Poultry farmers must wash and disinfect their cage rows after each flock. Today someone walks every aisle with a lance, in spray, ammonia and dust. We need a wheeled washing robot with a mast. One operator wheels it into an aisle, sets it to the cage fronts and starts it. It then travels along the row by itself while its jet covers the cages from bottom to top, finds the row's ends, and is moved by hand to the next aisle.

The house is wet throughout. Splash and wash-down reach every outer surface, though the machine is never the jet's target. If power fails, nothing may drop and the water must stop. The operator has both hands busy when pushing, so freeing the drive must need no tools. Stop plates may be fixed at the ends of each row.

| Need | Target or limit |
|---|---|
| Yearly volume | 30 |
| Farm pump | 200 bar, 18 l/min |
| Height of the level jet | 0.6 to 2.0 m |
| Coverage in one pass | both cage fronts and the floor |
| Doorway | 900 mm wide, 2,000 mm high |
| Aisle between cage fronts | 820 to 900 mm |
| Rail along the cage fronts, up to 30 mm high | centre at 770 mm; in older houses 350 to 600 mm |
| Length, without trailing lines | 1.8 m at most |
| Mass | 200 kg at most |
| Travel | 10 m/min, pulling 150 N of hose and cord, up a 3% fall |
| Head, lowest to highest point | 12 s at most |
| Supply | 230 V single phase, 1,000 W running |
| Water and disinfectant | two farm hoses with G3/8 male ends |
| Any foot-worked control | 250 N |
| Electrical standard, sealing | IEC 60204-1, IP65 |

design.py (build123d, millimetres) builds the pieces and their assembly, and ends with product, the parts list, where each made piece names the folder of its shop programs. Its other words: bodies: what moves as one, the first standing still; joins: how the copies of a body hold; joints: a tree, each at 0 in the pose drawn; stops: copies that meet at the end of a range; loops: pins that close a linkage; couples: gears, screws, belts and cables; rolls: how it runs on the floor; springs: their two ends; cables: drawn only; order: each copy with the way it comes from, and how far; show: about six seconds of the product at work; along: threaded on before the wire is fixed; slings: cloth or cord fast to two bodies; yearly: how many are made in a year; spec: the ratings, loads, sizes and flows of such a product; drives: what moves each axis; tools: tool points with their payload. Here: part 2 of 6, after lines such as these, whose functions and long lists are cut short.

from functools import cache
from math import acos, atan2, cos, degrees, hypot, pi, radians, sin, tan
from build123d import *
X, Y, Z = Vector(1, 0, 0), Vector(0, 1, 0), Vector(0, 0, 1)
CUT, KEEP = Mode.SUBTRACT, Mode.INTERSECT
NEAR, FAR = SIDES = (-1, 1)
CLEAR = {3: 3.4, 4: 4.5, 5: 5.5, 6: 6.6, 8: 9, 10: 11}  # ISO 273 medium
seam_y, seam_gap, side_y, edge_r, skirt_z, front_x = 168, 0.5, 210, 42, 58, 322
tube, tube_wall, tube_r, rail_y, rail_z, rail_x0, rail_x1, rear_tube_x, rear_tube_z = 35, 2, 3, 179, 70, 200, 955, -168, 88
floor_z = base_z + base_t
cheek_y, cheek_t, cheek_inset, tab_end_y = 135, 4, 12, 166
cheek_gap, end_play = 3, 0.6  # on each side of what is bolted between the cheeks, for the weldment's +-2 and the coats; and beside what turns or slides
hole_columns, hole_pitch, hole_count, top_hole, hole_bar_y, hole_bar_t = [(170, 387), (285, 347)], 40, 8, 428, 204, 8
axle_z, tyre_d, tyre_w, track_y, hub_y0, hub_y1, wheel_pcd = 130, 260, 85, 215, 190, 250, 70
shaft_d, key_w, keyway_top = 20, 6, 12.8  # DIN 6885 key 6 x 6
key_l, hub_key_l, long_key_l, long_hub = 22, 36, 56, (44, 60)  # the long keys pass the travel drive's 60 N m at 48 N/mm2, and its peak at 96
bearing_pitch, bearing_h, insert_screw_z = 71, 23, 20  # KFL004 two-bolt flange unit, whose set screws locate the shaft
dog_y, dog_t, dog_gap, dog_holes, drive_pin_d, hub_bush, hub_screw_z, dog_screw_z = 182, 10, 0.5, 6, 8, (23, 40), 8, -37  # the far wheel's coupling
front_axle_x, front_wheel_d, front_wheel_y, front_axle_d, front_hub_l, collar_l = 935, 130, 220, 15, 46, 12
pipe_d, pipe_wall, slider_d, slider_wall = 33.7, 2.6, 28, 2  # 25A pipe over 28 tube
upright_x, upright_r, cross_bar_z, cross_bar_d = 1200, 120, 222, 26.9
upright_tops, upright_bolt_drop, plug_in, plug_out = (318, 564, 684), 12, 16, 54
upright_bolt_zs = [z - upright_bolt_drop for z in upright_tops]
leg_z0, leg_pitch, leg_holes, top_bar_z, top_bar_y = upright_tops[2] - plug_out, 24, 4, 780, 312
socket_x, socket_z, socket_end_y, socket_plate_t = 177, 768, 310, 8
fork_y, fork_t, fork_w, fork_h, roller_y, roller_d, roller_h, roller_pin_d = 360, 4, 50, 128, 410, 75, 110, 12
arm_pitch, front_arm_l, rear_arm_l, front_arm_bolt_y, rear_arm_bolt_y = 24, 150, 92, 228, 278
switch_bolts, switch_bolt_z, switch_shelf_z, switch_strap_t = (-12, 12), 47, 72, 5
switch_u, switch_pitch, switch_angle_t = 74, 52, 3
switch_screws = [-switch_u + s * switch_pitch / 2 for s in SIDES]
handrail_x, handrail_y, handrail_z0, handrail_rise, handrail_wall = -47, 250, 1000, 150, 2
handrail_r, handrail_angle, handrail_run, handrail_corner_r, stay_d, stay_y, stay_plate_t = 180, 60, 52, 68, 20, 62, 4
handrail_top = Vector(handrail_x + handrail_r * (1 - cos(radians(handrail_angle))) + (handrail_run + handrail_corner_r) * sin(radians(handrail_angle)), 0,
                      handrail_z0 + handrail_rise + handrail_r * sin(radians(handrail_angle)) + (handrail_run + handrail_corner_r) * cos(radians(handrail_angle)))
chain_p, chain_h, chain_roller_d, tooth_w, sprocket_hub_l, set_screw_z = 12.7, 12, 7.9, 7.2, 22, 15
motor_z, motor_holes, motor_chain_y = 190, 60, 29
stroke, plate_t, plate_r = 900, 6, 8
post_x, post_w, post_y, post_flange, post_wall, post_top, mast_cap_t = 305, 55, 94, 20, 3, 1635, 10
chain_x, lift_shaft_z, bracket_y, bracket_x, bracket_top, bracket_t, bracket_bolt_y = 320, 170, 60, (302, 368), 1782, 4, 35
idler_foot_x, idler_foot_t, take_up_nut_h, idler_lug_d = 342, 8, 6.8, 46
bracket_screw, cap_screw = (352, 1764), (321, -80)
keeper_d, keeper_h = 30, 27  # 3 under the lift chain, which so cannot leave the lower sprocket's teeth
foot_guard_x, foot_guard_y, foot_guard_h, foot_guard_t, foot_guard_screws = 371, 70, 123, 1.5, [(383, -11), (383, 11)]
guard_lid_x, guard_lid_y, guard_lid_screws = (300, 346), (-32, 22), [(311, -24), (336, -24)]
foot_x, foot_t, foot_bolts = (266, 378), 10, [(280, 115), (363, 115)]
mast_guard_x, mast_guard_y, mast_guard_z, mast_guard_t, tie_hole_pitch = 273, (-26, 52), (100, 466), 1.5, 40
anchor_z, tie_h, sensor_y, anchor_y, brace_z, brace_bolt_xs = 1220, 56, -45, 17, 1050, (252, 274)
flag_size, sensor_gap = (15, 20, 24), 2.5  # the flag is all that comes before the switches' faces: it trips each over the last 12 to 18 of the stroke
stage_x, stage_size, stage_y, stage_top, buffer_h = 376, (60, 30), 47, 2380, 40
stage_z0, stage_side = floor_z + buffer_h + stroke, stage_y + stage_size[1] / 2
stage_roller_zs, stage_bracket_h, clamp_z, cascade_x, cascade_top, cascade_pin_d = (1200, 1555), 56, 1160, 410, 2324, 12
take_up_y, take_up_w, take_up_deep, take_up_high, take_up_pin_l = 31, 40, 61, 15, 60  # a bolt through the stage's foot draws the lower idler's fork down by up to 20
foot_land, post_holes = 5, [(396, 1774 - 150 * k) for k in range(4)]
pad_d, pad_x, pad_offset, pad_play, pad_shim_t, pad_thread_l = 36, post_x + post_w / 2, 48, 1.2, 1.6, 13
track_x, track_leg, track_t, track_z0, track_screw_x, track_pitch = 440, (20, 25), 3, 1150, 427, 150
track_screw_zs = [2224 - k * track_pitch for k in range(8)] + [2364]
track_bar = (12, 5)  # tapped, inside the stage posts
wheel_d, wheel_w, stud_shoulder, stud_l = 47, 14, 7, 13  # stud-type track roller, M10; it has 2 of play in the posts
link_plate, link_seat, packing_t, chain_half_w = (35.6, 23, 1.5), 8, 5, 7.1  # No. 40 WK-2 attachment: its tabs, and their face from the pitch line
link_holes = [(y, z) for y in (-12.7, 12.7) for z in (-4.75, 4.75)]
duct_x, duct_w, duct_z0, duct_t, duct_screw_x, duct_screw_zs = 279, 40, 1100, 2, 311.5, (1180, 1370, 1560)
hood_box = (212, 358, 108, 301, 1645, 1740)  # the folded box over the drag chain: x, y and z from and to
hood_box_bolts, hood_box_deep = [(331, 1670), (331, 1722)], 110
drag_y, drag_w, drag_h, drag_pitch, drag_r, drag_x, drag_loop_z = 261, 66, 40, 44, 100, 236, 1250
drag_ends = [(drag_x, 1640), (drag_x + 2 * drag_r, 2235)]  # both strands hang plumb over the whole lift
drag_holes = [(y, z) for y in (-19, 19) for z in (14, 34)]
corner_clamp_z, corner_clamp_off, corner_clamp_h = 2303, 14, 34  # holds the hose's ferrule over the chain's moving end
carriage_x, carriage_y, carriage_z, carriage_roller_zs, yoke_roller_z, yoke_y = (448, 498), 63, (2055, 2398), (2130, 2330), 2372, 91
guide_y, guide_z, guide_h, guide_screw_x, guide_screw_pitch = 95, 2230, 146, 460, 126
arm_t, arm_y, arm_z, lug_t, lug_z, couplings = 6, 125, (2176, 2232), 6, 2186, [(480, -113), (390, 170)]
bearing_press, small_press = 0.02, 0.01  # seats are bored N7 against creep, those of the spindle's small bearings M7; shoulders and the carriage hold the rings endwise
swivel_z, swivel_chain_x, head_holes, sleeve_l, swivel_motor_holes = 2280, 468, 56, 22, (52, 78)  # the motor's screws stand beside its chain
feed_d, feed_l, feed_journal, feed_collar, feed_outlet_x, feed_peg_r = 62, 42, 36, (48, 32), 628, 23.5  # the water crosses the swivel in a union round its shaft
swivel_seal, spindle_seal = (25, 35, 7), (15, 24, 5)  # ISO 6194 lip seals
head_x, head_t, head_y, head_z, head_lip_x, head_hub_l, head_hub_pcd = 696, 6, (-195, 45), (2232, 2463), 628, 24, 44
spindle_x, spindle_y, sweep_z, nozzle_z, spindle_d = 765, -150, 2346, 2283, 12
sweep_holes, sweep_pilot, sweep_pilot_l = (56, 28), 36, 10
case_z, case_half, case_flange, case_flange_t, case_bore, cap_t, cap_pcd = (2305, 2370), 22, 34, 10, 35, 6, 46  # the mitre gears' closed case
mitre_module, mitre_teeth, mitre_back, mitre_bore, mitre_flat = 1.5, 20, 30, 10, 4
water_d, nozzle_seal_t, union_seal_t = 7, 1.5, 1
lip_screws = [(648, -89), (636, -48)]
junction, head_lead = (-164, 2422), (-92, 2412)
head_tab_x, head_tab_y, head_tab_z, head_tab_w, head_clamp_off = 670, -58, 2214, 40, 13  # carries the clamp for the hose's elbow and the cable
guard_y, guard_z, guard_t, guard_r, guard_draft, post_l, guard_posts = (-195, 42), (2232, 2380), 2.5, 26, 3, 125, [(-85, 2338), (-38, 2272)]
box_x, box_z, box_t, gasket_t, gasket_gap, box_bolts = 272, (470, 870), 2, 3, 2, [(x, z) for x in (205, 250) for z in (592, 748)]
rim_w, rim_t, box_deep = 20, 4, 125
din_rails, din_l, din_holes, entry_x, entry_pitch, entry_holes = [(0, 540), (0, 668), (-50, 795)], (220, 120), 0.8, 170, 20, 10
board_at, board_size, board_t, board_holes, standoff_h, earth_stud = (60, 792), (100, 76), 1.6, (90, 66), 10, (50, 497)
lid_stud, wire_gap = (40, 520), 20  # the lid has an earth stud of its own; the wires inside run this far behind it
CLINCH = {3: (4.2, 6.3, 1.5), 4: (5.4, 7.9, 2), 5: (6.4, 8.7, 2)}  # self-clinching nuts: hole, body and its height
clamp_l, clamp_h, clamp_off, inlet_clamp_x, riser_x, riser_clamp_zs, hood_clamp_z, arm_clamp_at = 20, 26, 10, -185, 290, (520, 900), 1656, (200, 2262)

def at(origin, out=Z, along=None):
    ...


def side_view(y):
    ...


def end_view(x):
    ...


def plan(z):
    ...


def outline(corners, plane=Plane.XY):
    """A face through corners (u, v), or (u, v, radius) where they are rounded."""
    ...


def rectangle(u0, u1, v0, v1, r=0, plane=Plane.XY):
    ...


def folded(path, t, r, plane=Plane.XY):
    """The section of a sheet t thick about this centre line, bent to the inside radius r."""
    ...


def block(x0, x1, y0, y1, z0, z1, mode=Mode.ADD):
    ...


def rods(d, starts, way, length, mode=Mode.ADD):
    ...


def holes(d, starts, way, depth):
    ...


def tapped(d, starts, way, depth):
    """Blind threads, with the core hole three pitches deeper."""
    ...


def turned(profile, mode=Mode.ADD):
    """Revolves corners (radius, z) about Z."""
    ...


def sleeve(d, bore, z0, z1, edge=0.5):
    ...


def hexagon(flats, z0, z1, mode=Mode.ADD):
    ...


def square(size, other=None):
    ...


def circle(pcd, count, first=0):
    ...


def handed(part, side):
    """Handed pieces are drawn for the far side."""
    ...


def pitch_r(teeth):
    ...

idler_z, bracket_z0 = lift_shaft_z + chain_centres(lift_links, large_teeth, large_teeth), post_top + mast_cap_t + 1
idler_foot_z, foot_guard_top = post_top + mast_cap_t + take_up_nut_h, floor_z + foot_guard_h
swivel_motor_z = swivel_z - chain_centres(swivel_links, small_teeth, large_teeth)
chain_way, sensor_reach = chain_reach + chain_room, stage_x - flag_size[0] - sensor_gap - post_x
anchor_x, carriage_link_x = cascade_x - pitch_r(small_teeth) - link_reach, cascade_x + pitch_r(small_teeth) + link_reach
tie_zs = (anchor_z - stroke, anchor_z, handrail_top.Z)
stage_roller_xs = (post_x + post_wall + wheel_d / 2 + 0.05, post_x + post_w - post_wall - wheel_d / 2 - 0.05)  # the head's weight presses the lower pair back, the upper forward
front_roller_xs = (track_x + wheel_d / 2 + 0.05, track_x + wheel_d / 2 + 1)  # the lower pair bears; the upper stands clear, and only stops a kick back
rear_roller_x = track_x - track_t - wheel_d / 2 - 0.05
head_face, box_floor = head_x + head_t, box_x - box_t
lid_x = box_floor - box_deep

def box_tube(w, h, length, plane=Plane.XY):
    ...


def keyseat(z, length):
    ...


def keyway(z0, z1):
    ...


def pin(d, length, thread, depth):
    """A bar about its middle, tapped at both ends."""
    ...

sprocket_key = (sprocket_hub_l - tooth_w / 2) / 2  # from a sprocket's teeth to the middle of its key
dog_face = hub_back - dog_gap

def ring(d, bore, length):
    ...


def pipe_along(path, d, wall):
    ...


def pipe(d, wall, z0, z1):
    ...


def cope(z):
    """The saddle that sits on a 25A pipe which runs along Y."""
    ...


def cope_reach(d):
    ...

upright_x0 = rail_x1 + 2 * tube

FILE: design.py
def make_upright():
    with BuildPart() as p:
        with BuildLine(Plane.XZ) as line:
            FilletPolyline((upright_x0, rail_z), (upright_x, rail_z), (upright_x, upright_tops[0]), radius=upright_r)
        pipe_along(line.wire(), pipe_d, pipe_wall)
        holes(CLEAR[6], [(upright_x - 20, 0, upright_bolt_zs[0])], X, 40)
        holes(5, [(upright_x0 + 12, 0, rail_z)], -Z, pipe_d)  # drain
    return p.part


def extension(length):
    with BuildPart() as p:
        pipe(pipe_d, pipe_wall, 0, length)
        holes(CLEAR[6], [(-20, 0, length - upright_bolt_drop)], X, 40)
        holes(8, [(0, -20, plug_in / 2 + 1)], Y, 40)  # for the plug welds, which are dressed flush
    return p.part


def make_long_extension():
    return extension(upright_tops[1] - upright_tops[0])


def make_short_extension():
    return extension(upright_tops[2] - upright_tops[1])


def make_extension_plug():
    with BuildPart() as p:
        r, seat, bore = slider_d / 2, pipe_d / 2 - pipe_wall, slider_d / 2 - slider_wall
        turned([(bore, -plug_out), (r - 1, -plug_out), (r, 1 - plug_out), (r, -0.25), (seat, 0), (seat, plug_in - 1), (seat - 1, plug_in), (bore, plug_in)])
        holes(CLEAR[6], [(-20, 0, -upright_bolt_drop)], X, 40)
    return p.part


def make_cross_bar():
    with BuildPart() as p:
        pipe(cross_bar_d, slider_wall, -rail_y + cope_reach(cross_bar_d), rail_y - cope_reach(cross_bar_d))
        for s in SIDES:
            cope(s * rail_y)
    return p.part


def make_leg():
    with BuildPart() as p:
        pipe(slider_d, slider_wall, leg_z0 - top_bar_z, -cope_reach(slider_d))
        cope(0)
        holes(CLEAR[6], [(-20, 0, upright_bolt_zs[2] + k * leg_pitch - top_bar_z) for k in range(leg_holes)], X, 40)
    return p.part


def make_top_bar():
    with BuildPart() as p:
        pipe(pipe_d, pipe_wall, -top_bar_y, top_bar_y)
        for way in (X, Y):
            holes(CLEAR[6], [Z * s * y - way * 20 for s in SIDES for y in (front_arm_bolt_y, front_arm_bolt_y + 3 * arm_pitch)], way, 40)
    return p.part


def make_socket_plate():
    with BuildPart() as p:
        extrude(rectangle(150, 304, 748, 833, 4, side_view(0)), socket_plate_t / 2, Y, both=True)
        holes(CLEAR[8], [(x, -socket_plate_t, z + top_hole) for x, z in hole_columns], Y, 2 * socket_plate_t)
    return p.part


def make_socket():
    with BuildPart() as p:
        pipe(pipe_d, pipe_wall, side_y + socket_plate_t, socket_end_y)
        holes(CLEAR[6], [(-20, 0, rear_arm_bolt_y)], X, 40)
    return p.part


def make_socket_spacer():
    return ring(18, CLEAR[8], side_y - hole_bar_y)


def roller_arm(length, bolt_y):
    with BuildPart() as p:
        pipe(slider_d, slider_wall, 0, length)
        holes(CLEAR[6], [(-20, 0, z) for z in range(fork_y - bolt_y, 20, -arm_pitch)], X, 40)
    return p.part


def make_front_arm():
    return roller_arm(front_arm_l, front_arm_bolt_y)


def make_rear_arm():
    return roller_arm(rear_arm_l, rear_arm_bolt_y)


def make_roller_fork():
    with BuildPart() as p:
        reach, z = roller_y - fork_y, fork_h / 2 - fork_t / 2
        extrude(folded([(reach + 16, -z), (fork_t / 2, -z), (fork_t / 2, z), (reach + 16, z)], fork_t, 5, end_view(0)), fork_w / 2, X, both=True)
        half = fork_w / 2
        extrude(outline([(-half, -1), (half, -1), (half, 24, 6), (15, reach + 16, 14), (-15, reach + 16, 14), (-half, 24, 6)]), fork_h, Z, both=True, mode=KEEP)
        holes(CLEAR[6], [(0, reach, -fork_h)], Z, 2 * fork_h)
        holes(6, [(u, 0, switch_bolt_z) for u in switch_bolts], Y, fork_t)
    return p.part


def make_guide_roller():
    with BuildPart() as p:
        r, h, end, bore = roller_d / 2, roller_h / 2, fork_h / 2 - fork_t - end_play, roller_pin_d / 2 + 0.125
        turned([(bore, -end), (16, -end), (16, -h), (r - 1, -h), (r, 1 - h), (r, h - 1), (r - 1, h), (16, h), (16, end), (bore, end)])
    return p.part


def make_roller_pin():
    with BuildPart() as p:
        pin(roller_pin_d, fork_h - 2 * fork_t, 6, 14)
    return p.part


def make_switch_strap():
    with BuildPart() as p:
        extrude(rectangle(-switch_u - 40, fork_w / 2, -17, 17, 3, side_view(0)), switch_strap_t / 2, Y, both=True)
        holes(CLEAR[6], [(u, -switch_strap_t, 0) for u in (*switch_bolts, *switch_screws)], Y, 2 * switch_strap_t)
    return p.part


def make_switch_angle():
    t, y = switch_angle_t, -switch_strap_t - switch_angle_t / 2
    with BuildPart() as p:
        extrude(folded([(y, switch_bolt_z - 13), (y, switch_shelf_z - t / 2), (36, switch_shelf_z - t / 2)], t, t, end_view(0)), 36, X, both=True)
        holes(CLEAR[6], [(s * switch_pitch / 2, -switch_strap_t, switch_bolt_z) for s in SIDES], -Y, t)
        holes(CLEAR[5], [(s * switch_pitch / 2, 20, switch_shelf_z) for s in SIDES], -Z, t)
    return p.part


def make_handrail():
    up = Vector(sin(radians(handrail_angle)), 0, cos(radians(handrail_angle)))
    with BuildPart() as p:
        with BuildLine() as line:
            leg = Line((handrail_x, -handrail_y, handrail_z0), (handrail_x, -handrail_y, handrail_z0 + handrail_rise))
            corner = handrail_top - Y * handrail_y
            bow = TangentArc(leg @ 1, corner - up * (handrail_run + handrail_corner_r), tangent=Z)
            run = Line(bow @ 1, corner - up * handrail_corner_r)
            turn = TangentArc(run @ 1, corner + Y * handrail_corner_r, tangent=up)
            mirror(about=Plane.XZ)
            Line(turn @ 1, handrail_top + Y * (handrail_y - handrail_corner_r))
        pipe_along(line.wire(), pipe_d, handrail_wall)
    return p.part


stay_end_x = post_x - plate_t - stay_plate_t


def make_stay():
    with BuildPart() as p:
        pipe(stay_d, slider_wall, cope_reach(stay_d), stay_end_x - handrail_top.X)
        cope(0)
    return p.part


def make_stay_plate():
    with BuildPart() as p:
        extrude(rectangle(-12, 12, -29, 29, 8), stay_plate_t, Z)
        holes(CLEAR[6], [(0, s * tie_hole_pitch / 2, 0) for s in SIDES], Z, stay_plate_t)
    return p.part


# ---------------------------------------------------------------- fixed mast and sliding stage
def mast_post(side):
    with BuildPart() as p:
        x0, x1, web, tip = post_x, post_x + post_w, post_y - post_wall, post_y - post_flange
        extrude(outline([(x0, post_y), (x1, post_y), (x1, tip), (x1 - post_wall, tip), (x1 - post_wall, web), (x0 + post_wall, web), (x0 + post_wall, tip), (x0, tip)],
                        plan(floor_z)), post_top - floor_z, Z)
        holes(25, [(chain_x + 1.5, post_y, lift_shaft_z)], -Y, post_wall)
        holes(CLEAR[8], [(chain_x, post_y, lift_shaft_z + s * bearing_pitch / 2) for s in SIDES], -Y, post_wall)
        if side == FAR:
            holes(4, [(duct_screw_x, post_y, z) for z in duct_screw_zs], -Y, post_wall)
    return handed(p.part, side)


def make_near_post():
    return mast_post(NEAR)


def make_far_post():
    return mast_post(FAR)


def make_mast_foot():
    with BuildPart() as p:
        extrude(rectangle(*foot_x, post_y, cheek_y - cheek_gap, 4), foot_t / 2, Z, both=True)
        holes(10, [(x, y, -foot_t) for x, y in foot_bolts], Z, 2 * foot_t)
    return p.part


def make_mast_tie():
    with BuildPart() as p:
        extrude(rectangle(-post_y, post_y, -tie_h / 2, tie_h / 2, 3, end_view(0)), plate_t, -X)
        holes(12.5, [(0, sensor_y, 0)], -X, plate_t)
        holes(CLEAR[6], [(0, anchor_y, s * 14) for s in SIDES], -X, plate_t)
        holes(6, [(0, y, z) for y, z in tie_holes], -X, plate_t)
    return p.part


tie_holes = square(2 * stay_y, tie_hole_pitch)  # for the handrail's stays on the top tie, and the guard on the lowest


def make_mast_guard():  # keeps a hand that reaches between the posts out of the body's drives
    (y0, y1), (z0, z1), t = mast_guard_y, mast_guard_z, mast_guard_t
    back, face, edge = mast_guard_x + t / 2, post_x - plate_t - t / 2, post_y - 2
    with BuildPart() as p:
        extrude(folded([(face, -edge), (face, y0), (back, y0), (back, y1), (face, y1), (face, edge)], t, t, plan(z0)), z1 - z0, Z)
        extrude(rectangle(motor_chain_y - chain_way, motor_chain_y + chain_way, 128, 226, 3, end_view(mast_guard_x)), t, X, mode=CUT)
        holes(24, [(face - t, sensor_y, tie_zs[0])], X, 2 * t)
        holes(CLEAR[6], [(face - t, y, tie_zs[0] + z) for y, z in tie_holes], X, 2 * t)
    return p.part


def make_foot_guard():  # shuts the lift's sprockets and their nips in from the front, the sides and above; it slides on past the chain and the shaft
    x, y, top, t, back = foot_guard_x, foot_guard_y, foot_guard_top, foot_guard_t, guard_lid_x[0]
    roof, tab = y - 2 * t - 0.4, 20
    with BuildPart() as p:
        block(x - t, x, 2 * t - y, y - 2 * t, floor_z, top - 2 * t)
        block(x - t, x, -tab - 2, tab + 2, floor_z, floor_z + 2 * t + 1, CUT)
        for s in SIDES:
            flange(Vector(x, s * y, floor_z), Z, Y * -s, -X, foot_guard_h - 2 * t - 0.4, x - back, t)
        flange(Vector(x, -roof, top), Y, -Z, -X, 2 * roof, x - mast_guard_x - 4, t)
        flange(Vector(x - t, -tab, floor_z), Y, Z, X, 2 * tab, 22, t)
        block(0, back, -y, mast_guard_y[0] + 3, floor_z, top, CUT)  # the roof's tail reaches into the mast guard
        block(0, back, mast_guard_y[1] - 3, y, floor_z, top, CUT)
        extrude(rectangle(0, x - 5, -chain_way, chain_way, 3, plan(top)), t, -Z, mode=CUT)
        extrude(rectangle(0, chain_x + 13, lift_shaft_z - 13, lift_shaft_z + 13, 13, side_view(0)), y, Y, both=True, mode=CUT)
        holes(CLINCH[4][0], [(*c, top) for c in guard_lid_screws], -Z, t)
        holes(CLEAR[5], [(*c, floor_z) for c in foot_guard_screws], Z, t)
    return p.part


def make_guard_lid():  # closes the foot guard's slot between the lift chain's two strands
    with BuildPart() as p:
        extrude(rectangle(*guard_lid_x, *guard_lid_y, 3), foot_guard_t, Z)
        holes(CLEAR[4], [(*c, 0) for c in guard_lid_screws], Z, foot_guard_t)
    return p.part


def make_chain_keeper():
    with BuildPart() as p:
        sleeve(keeper_d, 0, 0, keeper_h, 1)
        tapped(6, [(0, 0, 0)], Z, pad_thread_l)
    return p.part


def make_mast_brace():
    with BuildPart() as p:
        x, y = post_x - plate_t / 2, cheek_y - plate_t / 2 - cheek_gap
        extrude(folded([(238, -y), (x, -y), (x, y), (238, y)], plate_t, plate_r, plan(brace_z)), 25, Z, both=True)
        holes(6, [(x, -cheek_y, brace_z) for x in brace_bolt_xs], Y, 2 * cheek_y)
    return p.part


def make_mast_cap():
    with BuildPart() as p:
        extrude(rectangle(post_x, post_x + post_w, -post_y, hood_box[2] - plate_t, 0, plan(post_top)), mast_cap_t, Z)
        extrude(rectangle(347, 380, -chain_way, chain_way, 4, plan(post_top)), mast_cap_t, Z, mode=CUT)
        holes(8, [(chain_x, s * bracket_bolt_y, post_top) for s in SIDES], Z, mast_cap_t)
        holes(4, [(*cap_screw, post_top)], Z, mast_cap_t)
    return p.part


def make_cap_lug():  # stands on the cap's far edge and carries the chain hood
    with BuildPart() as p:
        block(post_x, post_x + post_w, hood_box[2] - plate_t, hood_box[2], post_top, hood_box[5] - 3)
        holes(CLEAR[6], [(x, hood_box[2], z) for x, z in hood_box_bolts], -Y, plate_t)
    return p.part


def make_mast_web():
    with BuildPart() as p:
        block(338, 338 + plate_t, post_wall - post_y, post_y - post_wall, stage_roller_zs[1] + stage_bracket_h / 2, post_top)
    return p.part


def flange(corner, edge, inward, up, length, height, t):
    """A side folded up from a sheet: corner is where its outer face and the sheet's underside would meet."""
    plane = Plane(corner, x_dir=inward, z_dir=inward.cross(up))
    extrude(folded([(2 * t + 1, t / 2), (t / 2, t / 2), (t / 2, height)], t, t, plane), length, edge)


def make_idler_bracket():
    (x0, x1), z0, t = bracket_x, bracket_z0, bracket_t
    with BuildPart() as p:
        block(x1 - t, x1, 2 * t - bracket_y, bracket_y - 2 * t, z0, bracket_top - 2 * t)
        for s in SIDES:
            flange(Vector(x1, s * bracket_y, z0), Z, Y * -s, -X, bracket_top - 2 * t - 0.4 - z0, x1 - x0, t)
        flange(Vector(x1, 2 * t + 0.4 - bracket_y, bracket_top), Y, -Z, -X, 2 * (bracket_y - 2 * t - 0.4), x1 - x0, t)
        extrude(outline([(-24, z0 - 10), (24, z0 - 10), (24, 1752, 3), (-24, 1752, 3)], end_view(x1)), t, -X, mode=CUT)
        rods(idler_lug_d, [(chain_x, y, idler_z) for y in (-bracket_y, bracket_y - t)], Y, t)
        holes(shaft_d + 0.5, [(chain_x, -bracket_y, idler_z)], Y, 2 * bracket_y)
        holes(4, [(bracket_screw[0], -bracket_y, bracket_screw[1])], Y, t)
    return p.part


def make_idler_foot():
    with BuildPart() as p:
        extrude(rectangle(bracket_x[0], idler_foot_x, bracket_t - bracket_y, bracket_y - bracket_t, 0, plan(idler_foot_z)), idler_foot_t, Z)
        holes(CLEAR[8], [(chain_x, s * bracket_bolt_y, idler_foot_z) for s in SIDES], Z, idler_foot_t)
    return p.part


def make_idler_pin():
    with BuildPart() as p:
        pin(shaft_d, 2 * bracket_y - 0.4, 8, 18)
    return p.part


idler_hub = 10  # half the width of an idler's hub


def make_idler_spacer():
    return ring(32, 20.5, bracket_y - bracket_t - idler_hub - end_play)


def make_chain_anchor():
    with BuildPart() as p:
        x0, x1 = post_x + plate_t / 2, anchor_x - plate_t / 2
        extrude(folded([(x0, anchor_y - 11), (x0, 48), (x1, 48), (x1, -27)], plate_t, plate_r, plan(anchor_z)), 24, Z, both=True)
        holes(6, [(post_x, anchor_y, anchor_z + s * 14) for s in SIDES], X, plate_t)
        holes(4, [(anchor_x, y, anchor_z + z) for y, z in link_holes], -X, plate_t)
    return p.part


def make_link_packing():
    with BuildPart() as p:
        u, v = link_plate[0] / 2 + 2, link_plate[1] / 2 + 2
        extrude(rectangle(-u, u, -v, v, 3), packing_t, Z)
        holes(CLEAR[4], [(*c, 0) for c in link_holes], Z, packing_t)
    return p.part


def stage_post(side):
    with BuildPart() as p:
        box_tube(*stage_size, stage_top - stage_z0 - plate_t, Plane((stage_x + stage_size[0] / 2, stage_y, stage_z0 + plate_t)))
        holes(cascade_pin_d + 0.2, [(cascade_x, stage_side, cascade_top)], -Y, stage_size[1])
        holes(CLEAR[3], [(x, stage_side, z) for x, z in post_holes], -Y, tube_wall)
        holes(CLEAR[4], [(track_screw_x, stage_side, z) for z in track_screw_zs], -Y, tube_wall)
    return handed(p.part, side)


def make_near_stage_post():
    return stage_post(NEAR)


def make_far_stage_post():
    return stage_post(FAR)


def track(side):
    with BuildPart() as p:
        x0, x1, y0, y1 = track_x - track_leg[0], track_x, stage_side, stage_side + track_leg[1]
        extrude(outline([(x0, y0), (x1, y0), (x1, y1), (x1 - track_t, y1), (x1 - track_t, y0 + track_t), (x0, y0 + track_t)], plan(track_z0)), stage_top - track_z0, Z)
        holes(CLEAR[4], [(track_screw_x, y0, z) for z in track_screw_zs], Y, track_t)
    return handed(p.part, side)


def make_near_track():
    return track(NEAR)


def make_far_track():
    return track(FAR)


def make_track_bar():
    with BuildPart() as p:
        w, h = track_bar
        block(-w / 2, w / 2, -h / 2, h / 2, min(track_screw_zs) - 12, max(track_screw_zs) + 12)
        holes(4, [(0, -h, z) for z in track_screw_zs], Y, 2 * h)
    return p.part


def make_stage_head():
    with BuildPart() as p:
        extrude(rectangle(-stage_side, stage_side, 2255, stage_top, 2, end_view(stage_x)), plate_t, -X)
        extrude(rectangle(-32, 32, 2285, 2356, 3, end_view(stage_x)), plate_t, -X, mode=CUT)
    return p.part


def make_stage_tie():
    with BuildPart() as p:
        extrude(rectangle(4 - stage_side, stage_side - 4, clamp_z - 25, clamp_z + 25, 3, end_view(stage_x)), plate_t, -X)
        holes(4, [(stage_x, y, clamp_z + z) for y, z in link_holes], -X, plate_t)
    return p.part


def make_switch_flag():
    with BuildPart() as p:
        Box(*flag_size)
    return p.part


def make_stage_foot():  # closes both posts, and lands on the whole face of both buffers
    front = stage_x + stage_size[0]
    with BuildPart() as p:
        extrude(rectangle(stage_x, front + foot_land, -stage_side - foot_land, stage_side + foot_land, 3, plan(stage_z0)), plate_t, Z)
        holes(CLEAR[8], [(cascade_x, 0, stage_z0)], Z, plate_t)
        holes(6, [(front - 6, s * stage_y, stage_z0) for s in SIDES], Z, plate_t)  # drains
    return p.part


def stage_bracket(x):
    """For a roller at x and a slide pad below it. With its nut slack the roller lifts out of the slot, and leaves by the post's open side."""
    r, top = 5.1, stage_bracket_h / 2
    with BuildPart() as p:
        extrude(rectangle(post_x + 10, cascade_x - 2, -pad_offset - pad_d / 2 - 2, top, 4, side_view(0)), plate_t / 2, Y, both=True)
        extrude(rectangle(x - r, x + r, -r, top + 2 * r, r, side_view(0)), plate_t, Y, both=True, mode=CUT)
        holes(CLEAR[6], [(pad_x, -plate_t, -pad_offset)], Y, 2 * plate_t)
    return p.part


def make_lower_bracket():
    return stage_bracket(stage_roller_xs[0])


def make_upper_bracket():
    return stage_bracket(stage_roller_xs[1])


def make_slide_pad():  # it is shimmed or changed in place: unbolted, it slides off its bracket and out of the post's open side
    with BuildPart() as p:
        sleeve(pad_d, 0, 0, post_y - post_wall - pad_play - stage_side - plate_t - pad_shim_t, 1)
        tapped(6, [(0, 0, 0)], Z, pad_thread_l)
    return p.part


def make_cascade_pin():
    with BuildPart() as p:
        pin(cascade_pin_d, 2 * stage_side - 0.4, 6, 14)
    return p.part


def make_cascade_spacer():
    return ring(20, 12.5, stage_y - stage_size[1] / 2 - idler_hub - end_play)


def make_take_up_fork():  # carries the cascade chain's lower idler, and slides between the stage posts
    y, z = take_up_y - plate_t / 2, plate_t / 2 - take_up_deep
    with BuildPart() as p:
        extrude(folded([(-y, take_up_high), (-y, z), (y, z), (y, take_up_high)], plate_t, plate_r, end_view(0)), take_up_w / 2, X, both=True)
        holes(cascade_pin_d, [(0, -take_up_y, 0)], Y, 2 * take_up_y)
        holes(8, [(0, 0, -take_up_deep)], Z, plate_t)
    return p.part


def make_take_up_pin():  # ISO 2338 m6, pressed into the fork's reamed holes
    r = cascade_pin_d / 2
    return round_part([(0, 0), (r - 1.2, 0), (r, 1.2), (r, take_up_pin_l - 1.2), (r - 1.2, take_up_pin_l), (0, take_up_pin_l)])


def make_take_up_spacer():
    return ring(20, 12.5, take_up_y - plate_t - idler_hub - end_play)


def make_chain_hood():
    x0, x1, y0, y1, z0, z1 = hood_box
    with BuildPart() as p:
        block(x0, x0 + 2, y0 + 4, y1 - 4, z0, z1 - 4)
        flange(Vector(x0, y0, z0), Z, Y, X, z1 - z0 - 4.5, x1 - x0, 2)
        flange(Vector(x0, y1, z0), Z, -Y, X, z1 - z0 - 4.5, hood_box_deep, 2)
        flange(Vector(x0, y0 + 4.5, z1), Y, -Z, X, y1 - y0 - 9, hood_box_deep, 2)
        holes(CLEAR[6], [(x, y0, z) for x, z in (*hood_box_bolts, (riser_x - clamp_off, hood_clamp_z))], Y, 2)
        holes(CLEAR[4], [(x0, drag_y + y, drag_ends[0][1] + z) for y, z in drag_holes], X, 2)
    return p.part


def make_hood_rib():  # closes the hood's front, so that the drag chain's weight does not twist it
    x0, _, y0, y1, z0, z1 = hood_box
    with BuildPart() as p:
        extrude(rectangle(y0 + 2, y1 - 2, z0, z1 - 2, 0, end_view(x0 + hood_box_deep)), 3, -X)
    return p.part


# ---------------------------------------------------------------- carriage and head
def make_carriage():
    with BuildPart() as p:
        x0, x1, y = carriage_x[0], carriage_x[1] - plate_t / 2, carriage_y - plate_t / 2
        extrude(folded([(x0, -y), (x1, -y), (x1, y), (x0, y)], plate_t, plate_r, plan(carriage_z[0])), carriage_z[1] - carriage_z[0], Z)
        holes(10, [(x, -carriage_y, z) for x, z in zip(front_roller_xs, carriage_roller_zs)], Y, 2 * carriage_y)
        holes(6, [(guide_screw_x, -carriage_y, guide_z + s * guide_screw_pitch / 2) for s in SIDES], Y, 2 * carriage_y)
        holes(32, [(carriage_x[1], 0, z) for z in (swivel_z, swivel_motor_z)], -X, plate_t)
        holes(CLEAR[6], [(carriage_x[1], u, swivel_z + v) for u, v in square(head_holes)], -X, plate_t)
        r, z = CLEAR[6] / 2, swivel_motor_z
        slots = [rectangle(u - r, u + r, z + v - r - 3, z + v + r + 3, r, end_view(carriage_x[1])) for v, u in square(*swivel_motor_holes)]  # they tension the chain
        extrude(slots, plate_t, -X, mode=CUT)
    return p.part


def make_carriage_tie():
    with BuildPart() as p:
        block(0, plate_t, plate_t - carriage_y, carriage_y - plate_t, -18, 18)
        holes(4, [(0, y, z) for y, z in link_holes], X, plate_t)
    return p.part


def make_yoke():
    with BuildPart() as p:
        x0, x1, y = rear_roller_x - 16, carriage_x[1] + plate_t / 2, yoke_y + plate_t / 2
        extrude(folded([(x0, -y), (x1, -y), (x1, y), (x0, y)], plate_t, plate_r, plan(yoke_roller_z - 14)), 34, Z)
        holes(10, [(rear_roller_x, -2 * yoke_y, yoke_roller_z)], Y, 4 * yoke_y)
    return p.part


drag_back_x, hose_corner = drag_ends[1][0] - drag_h / 2 - 2, Vector(drag_ends[1][0], 278, 2396)
corner_clamp_y = hose_corner.Y + corner_clamp_off


def make_hose_arm():
    with BuildPart() as p:
        x0, x1, y1, top = drag_back_x - arm_t / 2, carriage_x[1] + arm_t / 2, corner_clamp_y + 10, drag_ends[1][1] + 46
        extrude(folded([(x1, -128), (x1, arm_y), (x0, arm_y), (x0, y1)], arm_t, arm_t, plan(2070)), 250, Z)
        y0 = arm_y + 10
        extrude(outline([(-130, arm_z[0]), (y0, arm_z[0]), (y0, 2075, 3), (y0 + 18, 2075, 3), (y0 + 18, arm_z[0], 4), (190, arm_z[0], 6), (y1, drag_ends[1][1] + 2, 4),
                         (y1, corner_clamp_z + 12, 4), (y1 - 34, corner_clamp_z + 12, 4), (y1 - 34, top, 4), (200, top, 6), (y0 + 18, 2310, 3),
                         (y0, 2310, 3), (y0, arm_z[1]), (-130, arm_z[1])], end_view(380)), 140, X, mode=KEEP)
        holes(CLEAR[4], [(drag_back_x, drag_y + y, drag_ends[1][1] + z) for y, z in drag_holes], -X, arm_t)
        holes(CLEAR[6], [(drag_back_x, *arm_clamp_at), (drag_back_x, corner_clamp_y, corner_clamp_z)], -X, arm_t)
    return p.part


def make_hose_lug():
    with BuildPart() as p:
        extrude(outline([(18, -14), (18, 14), (-14, 14, 14), (-14, -14, 14)]), lug_t, Z)
        holes(15, [(0, 0, 0)], Z, lug_t)
    return p.part


guide_floor_y, guide_root_y = stage_side + track_leg[1] + end_play, stage_side + track_t + 4


def make_side_guide():
    with BuildPart() as p:
        edge, root = guide_floor_y, guide_root_y
        extrude(outline([(426, root), (track_x - track_t - 1, root), (track_x - track_t - 1, edge), (track_x + 1, edge), (track_x + 1, carriage_y), (470, carriage_y),
                         (470, guide_y), (426, guide_y)]), guide_h / 2, Z, both=True)
        holes(CLEAR[6], [(guide_screw_x, carriage_y, s * guide_screw_pitch / 2) for s in SIDES], Y, 40)
    return p.part


swivel_bearing_xs = (carriage_x[1], carriage_x[1] + 12 + sleeve_l)  # one sleeve between the two bearings, a like one from there to the union's rotor
feed_x, head_hub_x = swivel_bearing_xs[1] + 12 + sleeve_l, head_x - head_hub_l
housing_end_x = feed_x - 2
housing_l = housing_end_x - carriage_x[1]


def make_swivel_housing():
    with BuildPart() as p:  # one seat for two 6004 bearings, and one for the lip seal at the nose
        seat, r, lip, lip_z = sleeve_l + 24, (42 - bearing_press) / 2, swivel_seal[1] / 2, housing_l - swivel_seal[2]
        turned([(21.5, 0), (47, 0), (48, 1), (48, 11), (47, 12), (28, 12), (28, housing_l - 1), (27, housing_l), (lip + 0.5, housing_l), (lip, housing_l - 0.5), (lip, lip_z),
                (15, lip_z), (15, seat), (r, seat), (r, 0.5)])
        holes(6, [(u, v, 0) for u, v in square(head_holes)], Z, 12)
        tapped(4, [(-feed_peg_r, 0, housing_l)], -Z, 7.5)  # a screw's head here keeps the union's body from turning
    return p.part


swivel_shaft_xs = (swivel_chain_x - tooth_w / 2 + 0.5, head_face - 0.5)
swivel_shaft_x = sum(swivel_shaft_xs) / 2
swivel_keys = [(swivel_chain_x + sprocket_key + 1.5 - swivel_shaft_x, key_l), (head_x - 2 - hub_key_l / 2 - swivel_shaft_x, hub_key_l)]  # the longer one also turns the union's rotor


def make_swivel_shaft():
    with BuildPart() as p:
        pin(shaft_d, swivel_shaft_xs[1] - swivel_shaft_xs[0], 8, 18)
        for key in swivel_keys:
            keyseat(*key)
    return p.part


def make_swivel_sleeve():  # the lip seal runs on the outer one
    return ring(swivel_seal[0], shaft_d, sleeve_l)


def make_swivel_spacer():
    return ring(25, 20.5, carriage_x[1] - swivel_chain_x - sprocket_hub_l)


def make_head_hub():
    with BuildPart() as p:
        sleeve(55, shaft_d, 0, head_hub_l)
        keyway(0, head_hub_l)
        holes(5, [(u, v, 0) for u, v in circle(head_hub_pcd, 4, 45)], Z, head_hub_l)
    return p.part


spindle_z0, spindle_hub, spindle_top, nozzle_seat, nozzle_thread_l = nozzle_z - 30, 14, sweep_z - mitre_back, 12, 9

union_z, nozzle_y = spindle_z0 - union_seal_t, spindle_y - nozzle_seat - nozzle_seal_t
union_port, union_stay, union_stay_l = Vector(42, 0, -33), Vector(-12, 0, -14), 60
spindle_bearing_z, tail_bearing_z = spindle_top - 10, sweep_z + 15  # a 6001 below the spindle's gear and a 688 above it
cap_z0, cap_screws = case_z[0] - cap_t, circle(cap_pcd, 4, 45)


def make_head_plate():
    with BuildPart() as p:
        x, z, tab = head_x + head_t / 2, head_z[1] - head_t / 2, head_tab_z + head_t / 2
        extrude(folded([(x, head_z[0]), (x, z), (head_lip_x, z)], head_t, 9, side_view(head_y[0])), head_y[1] - head_y[0], Y)
        extrude(folded([(x, head_z[0]), (x, tab), (head_tab_x - 15, tab)], head_t, 9, side_view(head_tab_y)), head_tab_w / 2, Y, both=True)
        holes(CLEAR[6], [(head_tab_x, head_tab_y, head_tab_z)], Z, head_t)
        holes(4, [(*c, head_z[1]) for c in lip_screws], -Z, head_t)
        through = lambda d, spots: holes(d, [(head_x, y, z) for y, z in spots], X, head_t)
        through(shaft_d + 0.25, [(0, swivel_z)])
        through(sweep_pilot + 0.5, [(spindle_y, sweep_z)])
        through(CLEAR[5], [(u, swivel_z + v) for u, v in circle(head_hub_pcd, 4, 45)] + [(spindle_y + u, sweep_z + v) for u, v in square(*sweep_holes)] + guard_posts)
        through(CLEAR[5], [(junction[0] + s * 14, junction[1]) for s in SIDES])
        through(14, [head_lead])
        r = CLEAR[6] / 2  # the fork for the rotary union's stay
        extrude(rectangle(spindle_y - r, spindle_y + r, head_z[0] - 10, union_z + union_stay.Z + 5, r, end_view(head_x)), head_t, X, mode=CUT)
    return p.part


def make_spindle_block():  # a closed gear case, packed with grease; its bores take the motor's pilot and the spindle's bearings, and so locate both gears
    (z0, z1), y0, y1, front = case_z, spindle_y - case_flange, spindle_y + case_flange, spindle_x + case_half
    with BuildPart() as p:
        extrude(outline([(y0, z0, 3), (y1, z0, 3), (y1, z1, 12), (y0, z1, 12)], end_view(head_face)), case_flange_t, X)
        block(head_face, front, spindle_y - case_half, spindle_y + case_half, z0, z1)
        holes(sweep_pilot, [(head_face, spindle_y, sweep_z)], X, spindle_x - 10 - head_face)
        holes(CLEAR[5], [(head_face, spindle_y + u, sweep_z + v) for u, v in square(*sweep_holes)], X, case_flange_t)
        for d, top in ((case_bore, tail_bearing_z), (16 - small_press, tail_bearing_z + 5), (14, tail_bearing_z + 6)):
            holes(d, [(spindle_x, spindle_y, z0)], Z, top - z0)
        tapped(4, [(spindle_x + u, spindle_y + v, z0) for u, v in cap_screws], Z, 12)
    return p.part


def make_bearing_cap():  # shuts the gear case from below, with the 6001 bearing and a lip seal
    with BuildPart() as p:
        z0, z1, z2, z3 = cap_z0, case_z[0], spindle_bearing_z, spindle_bearing_z + 8
        lip, seat, pilot, r = spindle_seal[1] / 2, (28 - small_press) / 2, (case_bore - 0.03) / 2, cap_pcd / 2 + 4.5
        turned([(lip + 0.5, z0), (r - 0.5, z0), (r, z0 + 0.5), (r, z1), (pilot, z1), (pilot, z3 - 0.5), (pilot - 0.5, z3), (seat + 0.5, z3), (seat, z3 - 0.5), (seat, z2), (lip, z2),
                (lip, z0 + 0.5)])
        holes(CLEAR[4], [(u, v, z0) for u, v in cap_screws], Z, cap_t)
    return p.part


def make_spindle():
    with BuildPart() as p:  # M12 x 1 for the union below, G1/4 for the nozzle; the water way ends below the bearings
        z0, z1, z2, top = spindle_z0, nozzle_z - spindle_hub, nozzle_z + spindle_hub, tail_bearing_z + 5
        r, land, stub = spindle_d / 2, spindle_seal[0] / 2, mitre_bore / 2
        turned([(0, z0), (r - 0.8, z0), (r, z0 + 0.8), (r, z1), (14.5, z1), (15, z1 + 0.5), (15, z2 - 0.5), (14.5, z2), (land, z2), (land, spindle_bearing_z - 0.5),
                (land - 0.5, spindle_bearing_z), (r, spindle_bearing_z), (r, spindle_top - 1), (r - 0.5, spindle_top - 0.5), (stub, spindle_top - 0.5),
                (stub, tail_bearing_z - 0.2), (4, tail_bearing_z - 0.2), (4, top - 0.5), (3.5, top), (0, top)])
        holes(water_d, [(0, 0, z0)], Z, nozzle_z - 2 - z0)
        block(-20, 20, -20, -nozzle_seat, z1, z2, CUT)
        block(-20, 20, -20, -mitre_flat, spindle_top + 4, spindle_top + 10, CUT)  # the gear's set screw sits in this notch
        holes(13.157, [(0, -nozzle_seat, nozzle_z)], Y, nozzle_thread_l)
        holes(11.8, [(0, -nozzle_seat, nozzle_z)], Y, 13)
    return p.part


@cache
def guard_body(wall=0):
    deep, lean = post_l + guard_t - wall, tan(radians(guard_draft))
    with BuildPart() as p:
        loft([rectangle(guard_y[0] + inset, guard_y[1] - inset, guard_z[0] + inset, guard_z[1] - inset, guard_r + 8 - inset, end_view(head_face + x))
              for x, inset in ((-12, wall - 12 * lean), (deep, wall + deep * lean))], ruled=True)
        fillet(p.faces().sort_by(Axis.X)[-1].edges(), guard_r - 4 - wall)
    return p.part


jet_window, guard_slot, guard_eye = (716, 811, 2256, 2356, 34), 44, (-112, 2312, 40)  # the window clears the jet at 45 degrees each way


def guard_slot_outline():
    r = guard_slot / 2
    return rectangle(head_face - 30, spindle_x + r, spindle_y - r, spindle_y + r, r, plan(guard_z[0] - 1))


def make_nozzle_guard():
    with BuildPart() as p:
        add(guard_body())
        add(guard_body(guard_t), mode=CUT)
        block(head_face - 20, head_face + 0.5, -300, 300, 2000, 2500, CUT)
        extrude(rectangle(*jet_window, side_view(guard_y[0] - 1)), 30, Y, mode=CUT)
        extrude(guard_slot_outline(), 14, Z, mode=CUT)
        holes(guard_eye[2], [(head_face + post_l - 5, *guard_eye[:2])], X, 12)
        holes(CLEAR[5], [(head_face + post_l - 1, y, z) for y, z in guard_posts], X, 6)
    return p.part


def make_spacer_post():
    with BuildPart() as p:
        pin(14, post_l, 5, 14)
    return p.part


# ---------------------------------------------------------------- control box
box_y = cheek_y - cheek_gap
din_places = [(y, z, din_l[y != 0]) for y, z in din_rails]
din_screws = [(y + s * length * din_holes / 2, z) for y, z, length in din_places for s in SIDES]
entry_l = entry_pitch * entry_holes
entry_places = [at((entry_x, 0, box_z[0]), -Z, X), at((entry_x, 0, box_z[1]), Z, X)]
rim_x = lid_x + gasket_gap
box_front = rim_x + rim_t
lid_y, lid_z0, lid_z1 = box_y - rim_w / 2, box_z[0] + rim_w / 2, box_z[1] - rim_w / 2
lid_screws = [(s * lid_y, lid_z0 + k * (lid_z1 - lid_z0) / 3) for s in SIDES for k in range(4)] + [(0, lid_z0), (0, lid_z1)]


def make_control_box():  # back and sides; both ends and the rim are welded on all round
    x, y = box_x - box_t / 2, box_y - box_t / 2
    with BuildPart() as p:
        extrude(folded([(box_front, -y), (x, -y), (x, y), (box_front, y)], box_t, box_t, plan(box_z[0] + box_t)), box_z[1] - box_z[0] - 2 * box_t, Z)
        holes(CLINCH[5][0], [(x, -box_y, z) for x, z in box_bolts], Y, 2 * box_y)
        holes(CLINCH[4][0], [(box_x, y, z) for y, z in din_screws], -X, box_t)
        holes(5, [(box_x, *earth_stud)], -X, box_t)
        holes(CLINCH[3][0], [(box_x, board_at[0] + u, board_at[1] + v) for u, v in square(*board_holes)], -X, box_t)
    return p.part


def make_box_end():
    x0, x1 = box_front - entry_x, box_x - entry_x
    with BuildPart() as p:
        extrude(outline([(x0, -box_y), (x1, -box_y, 2 * box_t), (x1, box_y, 2 * box_t), (x0, box_y)]), box_t, -Z)
        extrude(rectangle(-9, 9, -entry_l / 2, entry_l / 2, 6), box_t, -Z, mode=CUT)
        holes(CLINCH[4][0], [(0, s * (entry_l / 2 + 12), 0) for s in SIDES], -Z, box_t)
    return p.part


def lid_frame(x, t, hole):
    with BuildPart() as p:
        extrude(rectangle(-box_y, box_y, *box_z, 2, end_view(x)), t, X)
        extrude(rectangle(rim_w - box_y, box_y - rim_w, box_z[0] + rim_w, box_z[1] - rim_w, 4, end_view(x)), t, X, mode=CUT)
        holes(hole, [(x, *c) for c in lid_screws], X, t)
    return p.part


def make_box_rim():  # the gasket's flat land
    return lid_frame(rim_x, rim_t, 5)


def make_box_lid():
    with BuildPart() as p:
        extrude(rectangle(-box_y, box_y, *box_z, 2, end_view(lid_x)), box_t, -X)
        holes(CLEAR[5], [(lid_x, *c) for c in lid_screws], -X, box_t)
        holes(5, [(lid_x, *lid_stud)], -X, box_t)
    return p.part


def make_lid_gasket():  # drawn free; the lid squeezes it by a third, down to the spacers in its holes
    return lid_frame(lid_x, gasket_t, 8)


def make_output_board():
    with BuildPart() as p:
        Box(*board_size, board_t, align=(Align.CENTER, Align.CENTER, Align.MIN))
        holes(3.2, [(u, v, 0) for u, v in square(*board_holes)], Z, board_t)
    return p.part


# ---------------------------------------------------------------- standard parts
def screw(kind, d, length):
    with BuildPart() as p:
        tip = [(0, -length), (d / 2 - 0.5, -length), (d / 2, 0.5 - length), (d / 2, 0)]
        if kind == "ISO4017":
            turned(tip + [(0, 0)])
            hexagon({6: 10, 8: 13, 10: 16}[d], 0, {6: 4, 8: 5.3, 10: 6.4}[d])
        elif kind == "ISO4026":
            turned(tip + [(0, 0)])
            hexagon(d / 2, -2, 0, CUT)
        else:
            head, high, key = {"ISO7380": {4: (7.6, 2.2, 2.5), 5: (9.5, 2.75, 3), 6: (10.5, 3.3, 4), 8: (14, 4.4, 5)}, "TAPPING": {4.2: (8, 3.4, 2.5)},
                               "ISO4762": {3: (5.5, 3, 2.5), 4: (7, 4, 3), 5: (8.5, 5, 4), 6: (10, 6, 5)}}[kind][d]
            crown = [(head / 2, 0.9 * high), (0.45 * head, high)] if kind == "ISO4762" else [(head / 2, 0.15 * high), (0.44 * head, 0.45 * high), (0.65 * key, high)]
            turned(tip + [(head / 2, 0), *crown, (0, high)])
            hexagon(key, 0.45 * high, high, CUT)
    return p.part


def nut(d, flats, high, collar=0):
    with BuildPart() as p:
        hexagon(flats, 0, high)
        if collar:
            turned([(0, high), (0.47 * flats, high), (0.4 * flats, high + collar), (0, high + collar)])
        holes(d, [(0, 0, 0)], Z, high + collar)
    return p.part


def plain_ring(d, bore, z0, z1):
    with BuildPart() as p:
        turned([(bore / 2, z0), (d / 2, z0), (d / 2, z1), (bore / 2, z1)])
    return p.part


def round_part(profile):
    with BuildPart() as p:
        turned(profile)
    return p.part


def parallel_key(length):
    with BuildPart() as p:
        extrude(rectangle(-key_w / 2, key_w / 2, -length / 2, length / 2, key_w / 2, end_view(shaft_d / 2 - 3.5)), key_w, X)
    return p.part


def sprocket(teeth, bore=shaft_d, idler=False, boss=None):
    r = pitch_r(teeth)
    hub = r - chain_h / 2 - 0.05
    polar = lambda radius, k: (radius * cos(2 * pi * k / teeth), radius * sin(2 * pi * k / teeth))
    gap = [(r + 3.4, -0.42), (r - 0.5, -0.32), (r - 4.1, -0.18), (r - 4.1, 0.18), (r - 0.5, 0.32), (r + 3.4, 0.42)]
    with BuildPart() as p:
        extrude(outline([polar(radius, k + share) for k in range(teeth) for radius, share in gap]), tooth_w / 2, Z, both=True)
        rods(2 * hub, [(0, 0, -idler_hub if idler else 0)], Z, 2 * idler_hub if idler else sprocket_hub_l)
        if boss:
            rods(boss[0], [(0, 0, 0)], Z, boss[1])
        holes(bore + 0.1 * idler, [(0, 0, -30)], Z, 100)
        if not idler:
            keyway(-30, 70)
            holes(5, [(0, 0, set_screw_z)], X, hub + 1)
    return p.part


def roller_chain(a, a_teeth, b, b_teeth):
    # An endless chain round two sprockets in the XY plane: side plates in one band, rollers on the free strands
    a, b, ra, rb, h = Vector(*a), Vector(*b), pitch_r(a_teeth), pitch_r(b_teeth), chain_h / 2
    way = (b - a).normalized()
    lean = degrees(acos((ra - rb) / (b - a).length))
    outs = [way.rotate(Axis.Z, s * lean) for s in SIDES]
    links = round(((b - a).length ** 2 - (ra - rb) ** 2) ** 0.5 / chain_p)
    along = lambda n, k, off: a + n * (ra + off) + (b + n * rb - a - n * ra) * (k / links)

    def edge(s):
        waist = lambda k: s * (h if k in (0, links) else h - 1.8)
        strands = [Edge.make_three_point_arc(along(n, k, waist(k)), along(n, k + 0.5, s * (h + 0.01 * (k in (0, links - 1)))), along(n, k + 1, waist(k + 1))) for n in outs
                   for k in range(links)]
        wraps = [Edge.make_three_point_arc(c + outs[0] * (r + s * h), c + w * (r + s * h), c + outs[1] * (r + s * h)) for c, r, w in ((a, ra, -way), (b, rb, way))]
        return Wire.combine(strands + wraps)[0]

    plates, pins = Face(edge(1), [edge(-1)]), [along(n, k + 0.5, 0) for n in outs for k in range(links)]
    pins = [c for c in pins if (c - a).length > ra + 8 and (c - b).length > rb + 8]
    with BuildPart() as p:
        extrude([Pos(0, 0, z) * plates for z in (-chain_half_w, 4)], chain_half_w - 4, Z, clean=False)
        add([Solid.make_cylinder(chain_roller_d / 2, 8, Plane(c - Z * 4)) for c in pins], clean=False)
    return p.part


def make_attachment_link():  # it is a link of its chain, on the same pins, and is drawn astride it, with its two tabs as one plate
    wide, long, t = link_plate
    with BuildPart() as p:
        block(-wide / 2, wide / 2, -long / 2, long / 2, 0, t)
        for s in SIDES:
            block(s * (chain_half_w + 0.1), s * (chain_half_w + 0.1 + t), -long / 2, long / 2, t, link_seat + 5.2)
        holes(CLEAR[4], [(u, v, 0) for u, v in link_holes], Z, t)
    return p.part


def make_drag_chain():  # its links are drawn as one band
    (x0, z0), (x1, z1) = drag_ends
    loop = Edge.make_three_point_arc((x0, drag_loop_z), (x0 + drag_r, drag_loop_z - drag_r), (x1, drag_loop_z))
    path = Wire([Edge.make_line((x0, z0), loop @ 0), loop, Edge.make_line(loop @ 1, (x1, z1))])
    links = round(path.length / drag_pitch)
    joints = [(path @ (k / links), path % (k / links)) for k in range(links + 1)]
    side = lambda d: outline([tuple(q + Z.cross(t) * d * s)[:2] for s, run in ((1, joints), (-1, joints[::-1])) for q, t in run], side_view(0))
    place = lambda q, t: at((q.X, 0, q.Y), Vector(t.X, 0, t.Y), Y)
    with BuildPart() as p:
        extrude(side(drag_h / 2), drag_w / 2, Y, both=True)
        extrude(side(drag_h / 2 - 1.5), drag_w / 2 - 1.5, Y, both=True, mode=CUT)
        with Locations(*[place(q, t) for q, t in joints[1:-1]]):
            Box(drag_w - 16, drag_h + 8, 23, mode=CUT)
        with Locations(*[place(q, t) * Pos(0, s * drag_h / 2, 0) for q, t in joints[1:-1] for s in SIDES]):
            Box(drag_w + 2, 12, 3, mode=CUT)
    return p.part


def make_drag_chain_end():
    with BuildPart() as p:
        x0, y = -drag_h / 2 - 2, drag_w / 2
        extrude(outline([(x0, 44), (x0, -38, 21), (drag_h / 2, -38, 21), (drag_h / 2, 20, 8), (x0 + 12, 44)], side_view(0)), y + 2, Y, both=True)
        rods(12, [(0, -y - 3.5, -17)], Y, 2 * y + 7)  # the first link's pivots
        block(x0 + 3, 30, -y, y, -50, 50, CUT)
        block(x0, 30, -y, y, -50, 2, CUT)
        holes(CLEAR[4], [(x0, u, v) for u, v in drag_holes], X, 3)
    return p.part


def make_drive_tyre():
    with BuildPart() as p:
        r, w = tyre_d / 2, tyre_w / 2
        half = [(57, 28), (64.5, 28), (66, 33), (92, w + 2, 45), (r - 5, w - 4, 16), (r, 14), (r - 4, 13), (r - 4, 10), (r, 9)]
        turned([*half, *[(c[0], -c[1], *c[2:]) for c in half[::-1]]])
        with Locations(*[Rot(0, 0, 10 * k + 5) * Pos(r, 0, s * 31) * Rot(0, -s * 22, 0) for k in range(36) for s in SIDES]):
            Box(16, 5, 30, mode=CUT)
    return p.part


def make_drive_rim():
    with BuildPart() as p:
        half = [(24.2, 2), (46, 2, 4), (53, 12, 6), (54, 30, 2), (60, 32.5), (64, 32, 1), (64, 28), (57, 28)]
        turned([*half, *[(c[0], -c[1], *c[2:]) for c in half[::-1]]])
        holes(CLEAR[8], [(u, v, -5) for u, v in circle(wheel_pcd, 3, 60)], Z, 10)
        holes(8.5, [(u, v, -5) for u, v in circle(wheel_pcd, 3)], Z, 10)
        with Locations(Rot(0, 0, 150) * at((52, 0, 9), Vector(-1, 0, 1.5))):  # the tube's valve
            Cylinder(3.5, 24, align=(Align.CENTER, Align.CENTER, Align.MIN))
    return p.part


def make_drive_pin():  # its balls are drawn as a bead behind the dog, and sink in while the button is pressed
    r, grip = drive_pin_d / 2, dog_face - dog_t
    return round_part([(0, grip - 7), (r - 1, grip - 7), (r, grip - 5), (r, grip - 3), (r + 0.6, grip - 1.5), (r, grip), (r, 2), (7, 2), (7, 20), (10, 24), (10, 28, 1), (4, 28), (4, 32), (0, 32)])


def make_axle_collar():
    with BuildPart() as p:
        sleeve(25, front_axle_d, -collar_l, 0)
        holes(5, [(0, 0, -collar_l / 2)], -X, 13)
    return p.part


def make_front_tyre():
    return round_part([(50, -17), (front_wheel_d / 2, -19, 5), (front_wheel_d / 2, 19, 5), (50, 17)])


def make_front_disc():
    half = [(front_axle_d / 2 + 0.05, front_hub_l / 2), (19, front_hub_l / 2, 2), (22, 12, 3), (41, 10, 4), (45, 19, 1.5), (50, 19)]
    return round_part([*half, *[(c[0], -c[1], *c[2:]) for c in half[::-1]]])


def make_flange_bearing():
    with BuildPart() as p:
        extrude(outline([(62, 0, 10), (0, 29, 27), (-62, 0, 10), (0, -29, 27)]), 9, Z)
        rods(50, [(0, 0, 0)], Z, 17)
        turned([(0, 0), (16, 0), (16, 4), (19, 4), (19, 13), (16, 13), (16, 17), (0, 17)], CUT)
        holes(CLEAR[8], [(s * bearing_pitch / 2, 0, 0) for s in SIDES], Z, 9)
    return p.part


insert_screws = [Rot(0, 0, turn) * at((14, 0, insert_screw_z), X) for turn in (45, 135)]


def make_bearing_insert():
    with BuildPart() as p:
        turned([(shaft_d / 2, 1), (14, 1), (14, 4.05), (18.95, 4.05), (18.95, 12.95), (14, 12.95), (14, bearing_h), (shaft_d / 2, bearing_h)])
        with Locations(*insert_screws):
            Cylinder(2, 10, mode=CUT)
    return p.part


def lip_seal(bore, d, width):
    r, rim = bore / 2, d / 2
    return round_part([(r + 0.8, 0), (rim, 0), (rim, width), (rim - 1.2, width), (rim - 1.2, 1.5), (r + 2, 1.5), (r + 2, width - 0.5), (r + 0.8, width - 0.5), (r, width - 1.5)])


def ball_bearing(bore, d, width, inner):
    split = (0.68 * bore + 0.32 * d) / 2
    race = [(split, 0), (split, width / 3), (split + 0.8, width / 3), (split + 0.8, 2 * width / 3), (split, 2 * width / 3), (split, width)]
    if inner:
        return round_part([(bore / 2, 0), *race, (bore / 2, width)])
    return round_part([(d / 2, 0), *[(r + 0.04, z + 0.04 * (z > width / 2) - 0.04 * (z < width / 2) if 0 < z < width else z) for r, z in race], (d / 2, width)])


def make_roller_stud():
    with BuildPart() as p:
        top = stud_shoulder + wheel_w
        turned([(0, -stud_l), (4.4, -stud_l), (5, 0.6 - stud_l), (5, 0), (8, 0), (8, stud_shoulder + 4), (10, stud_shoulder + 4), (10, top - 4), (8, top - 4), (8, top), (0, top)])
        hexagon(6, top - 5, top, CUT)
    return p.part


def make_track_roller():
    z0, z1, r = stud_shoulder, stud_shoulder + wheel_w, wheel_d / 2
    return round_part([(8.05, z0), (r, z0, 2), (r, z1, 2), (17, z1), (16, z1 - 1.5), (8.05, z1 - 1.5), (8.05, z1 - 3.95), (10.05, z1 - 3.95),
                       (10.05, z0 + 3.95), (8.05, z0 + 3.95)])


gearbox_w = 78
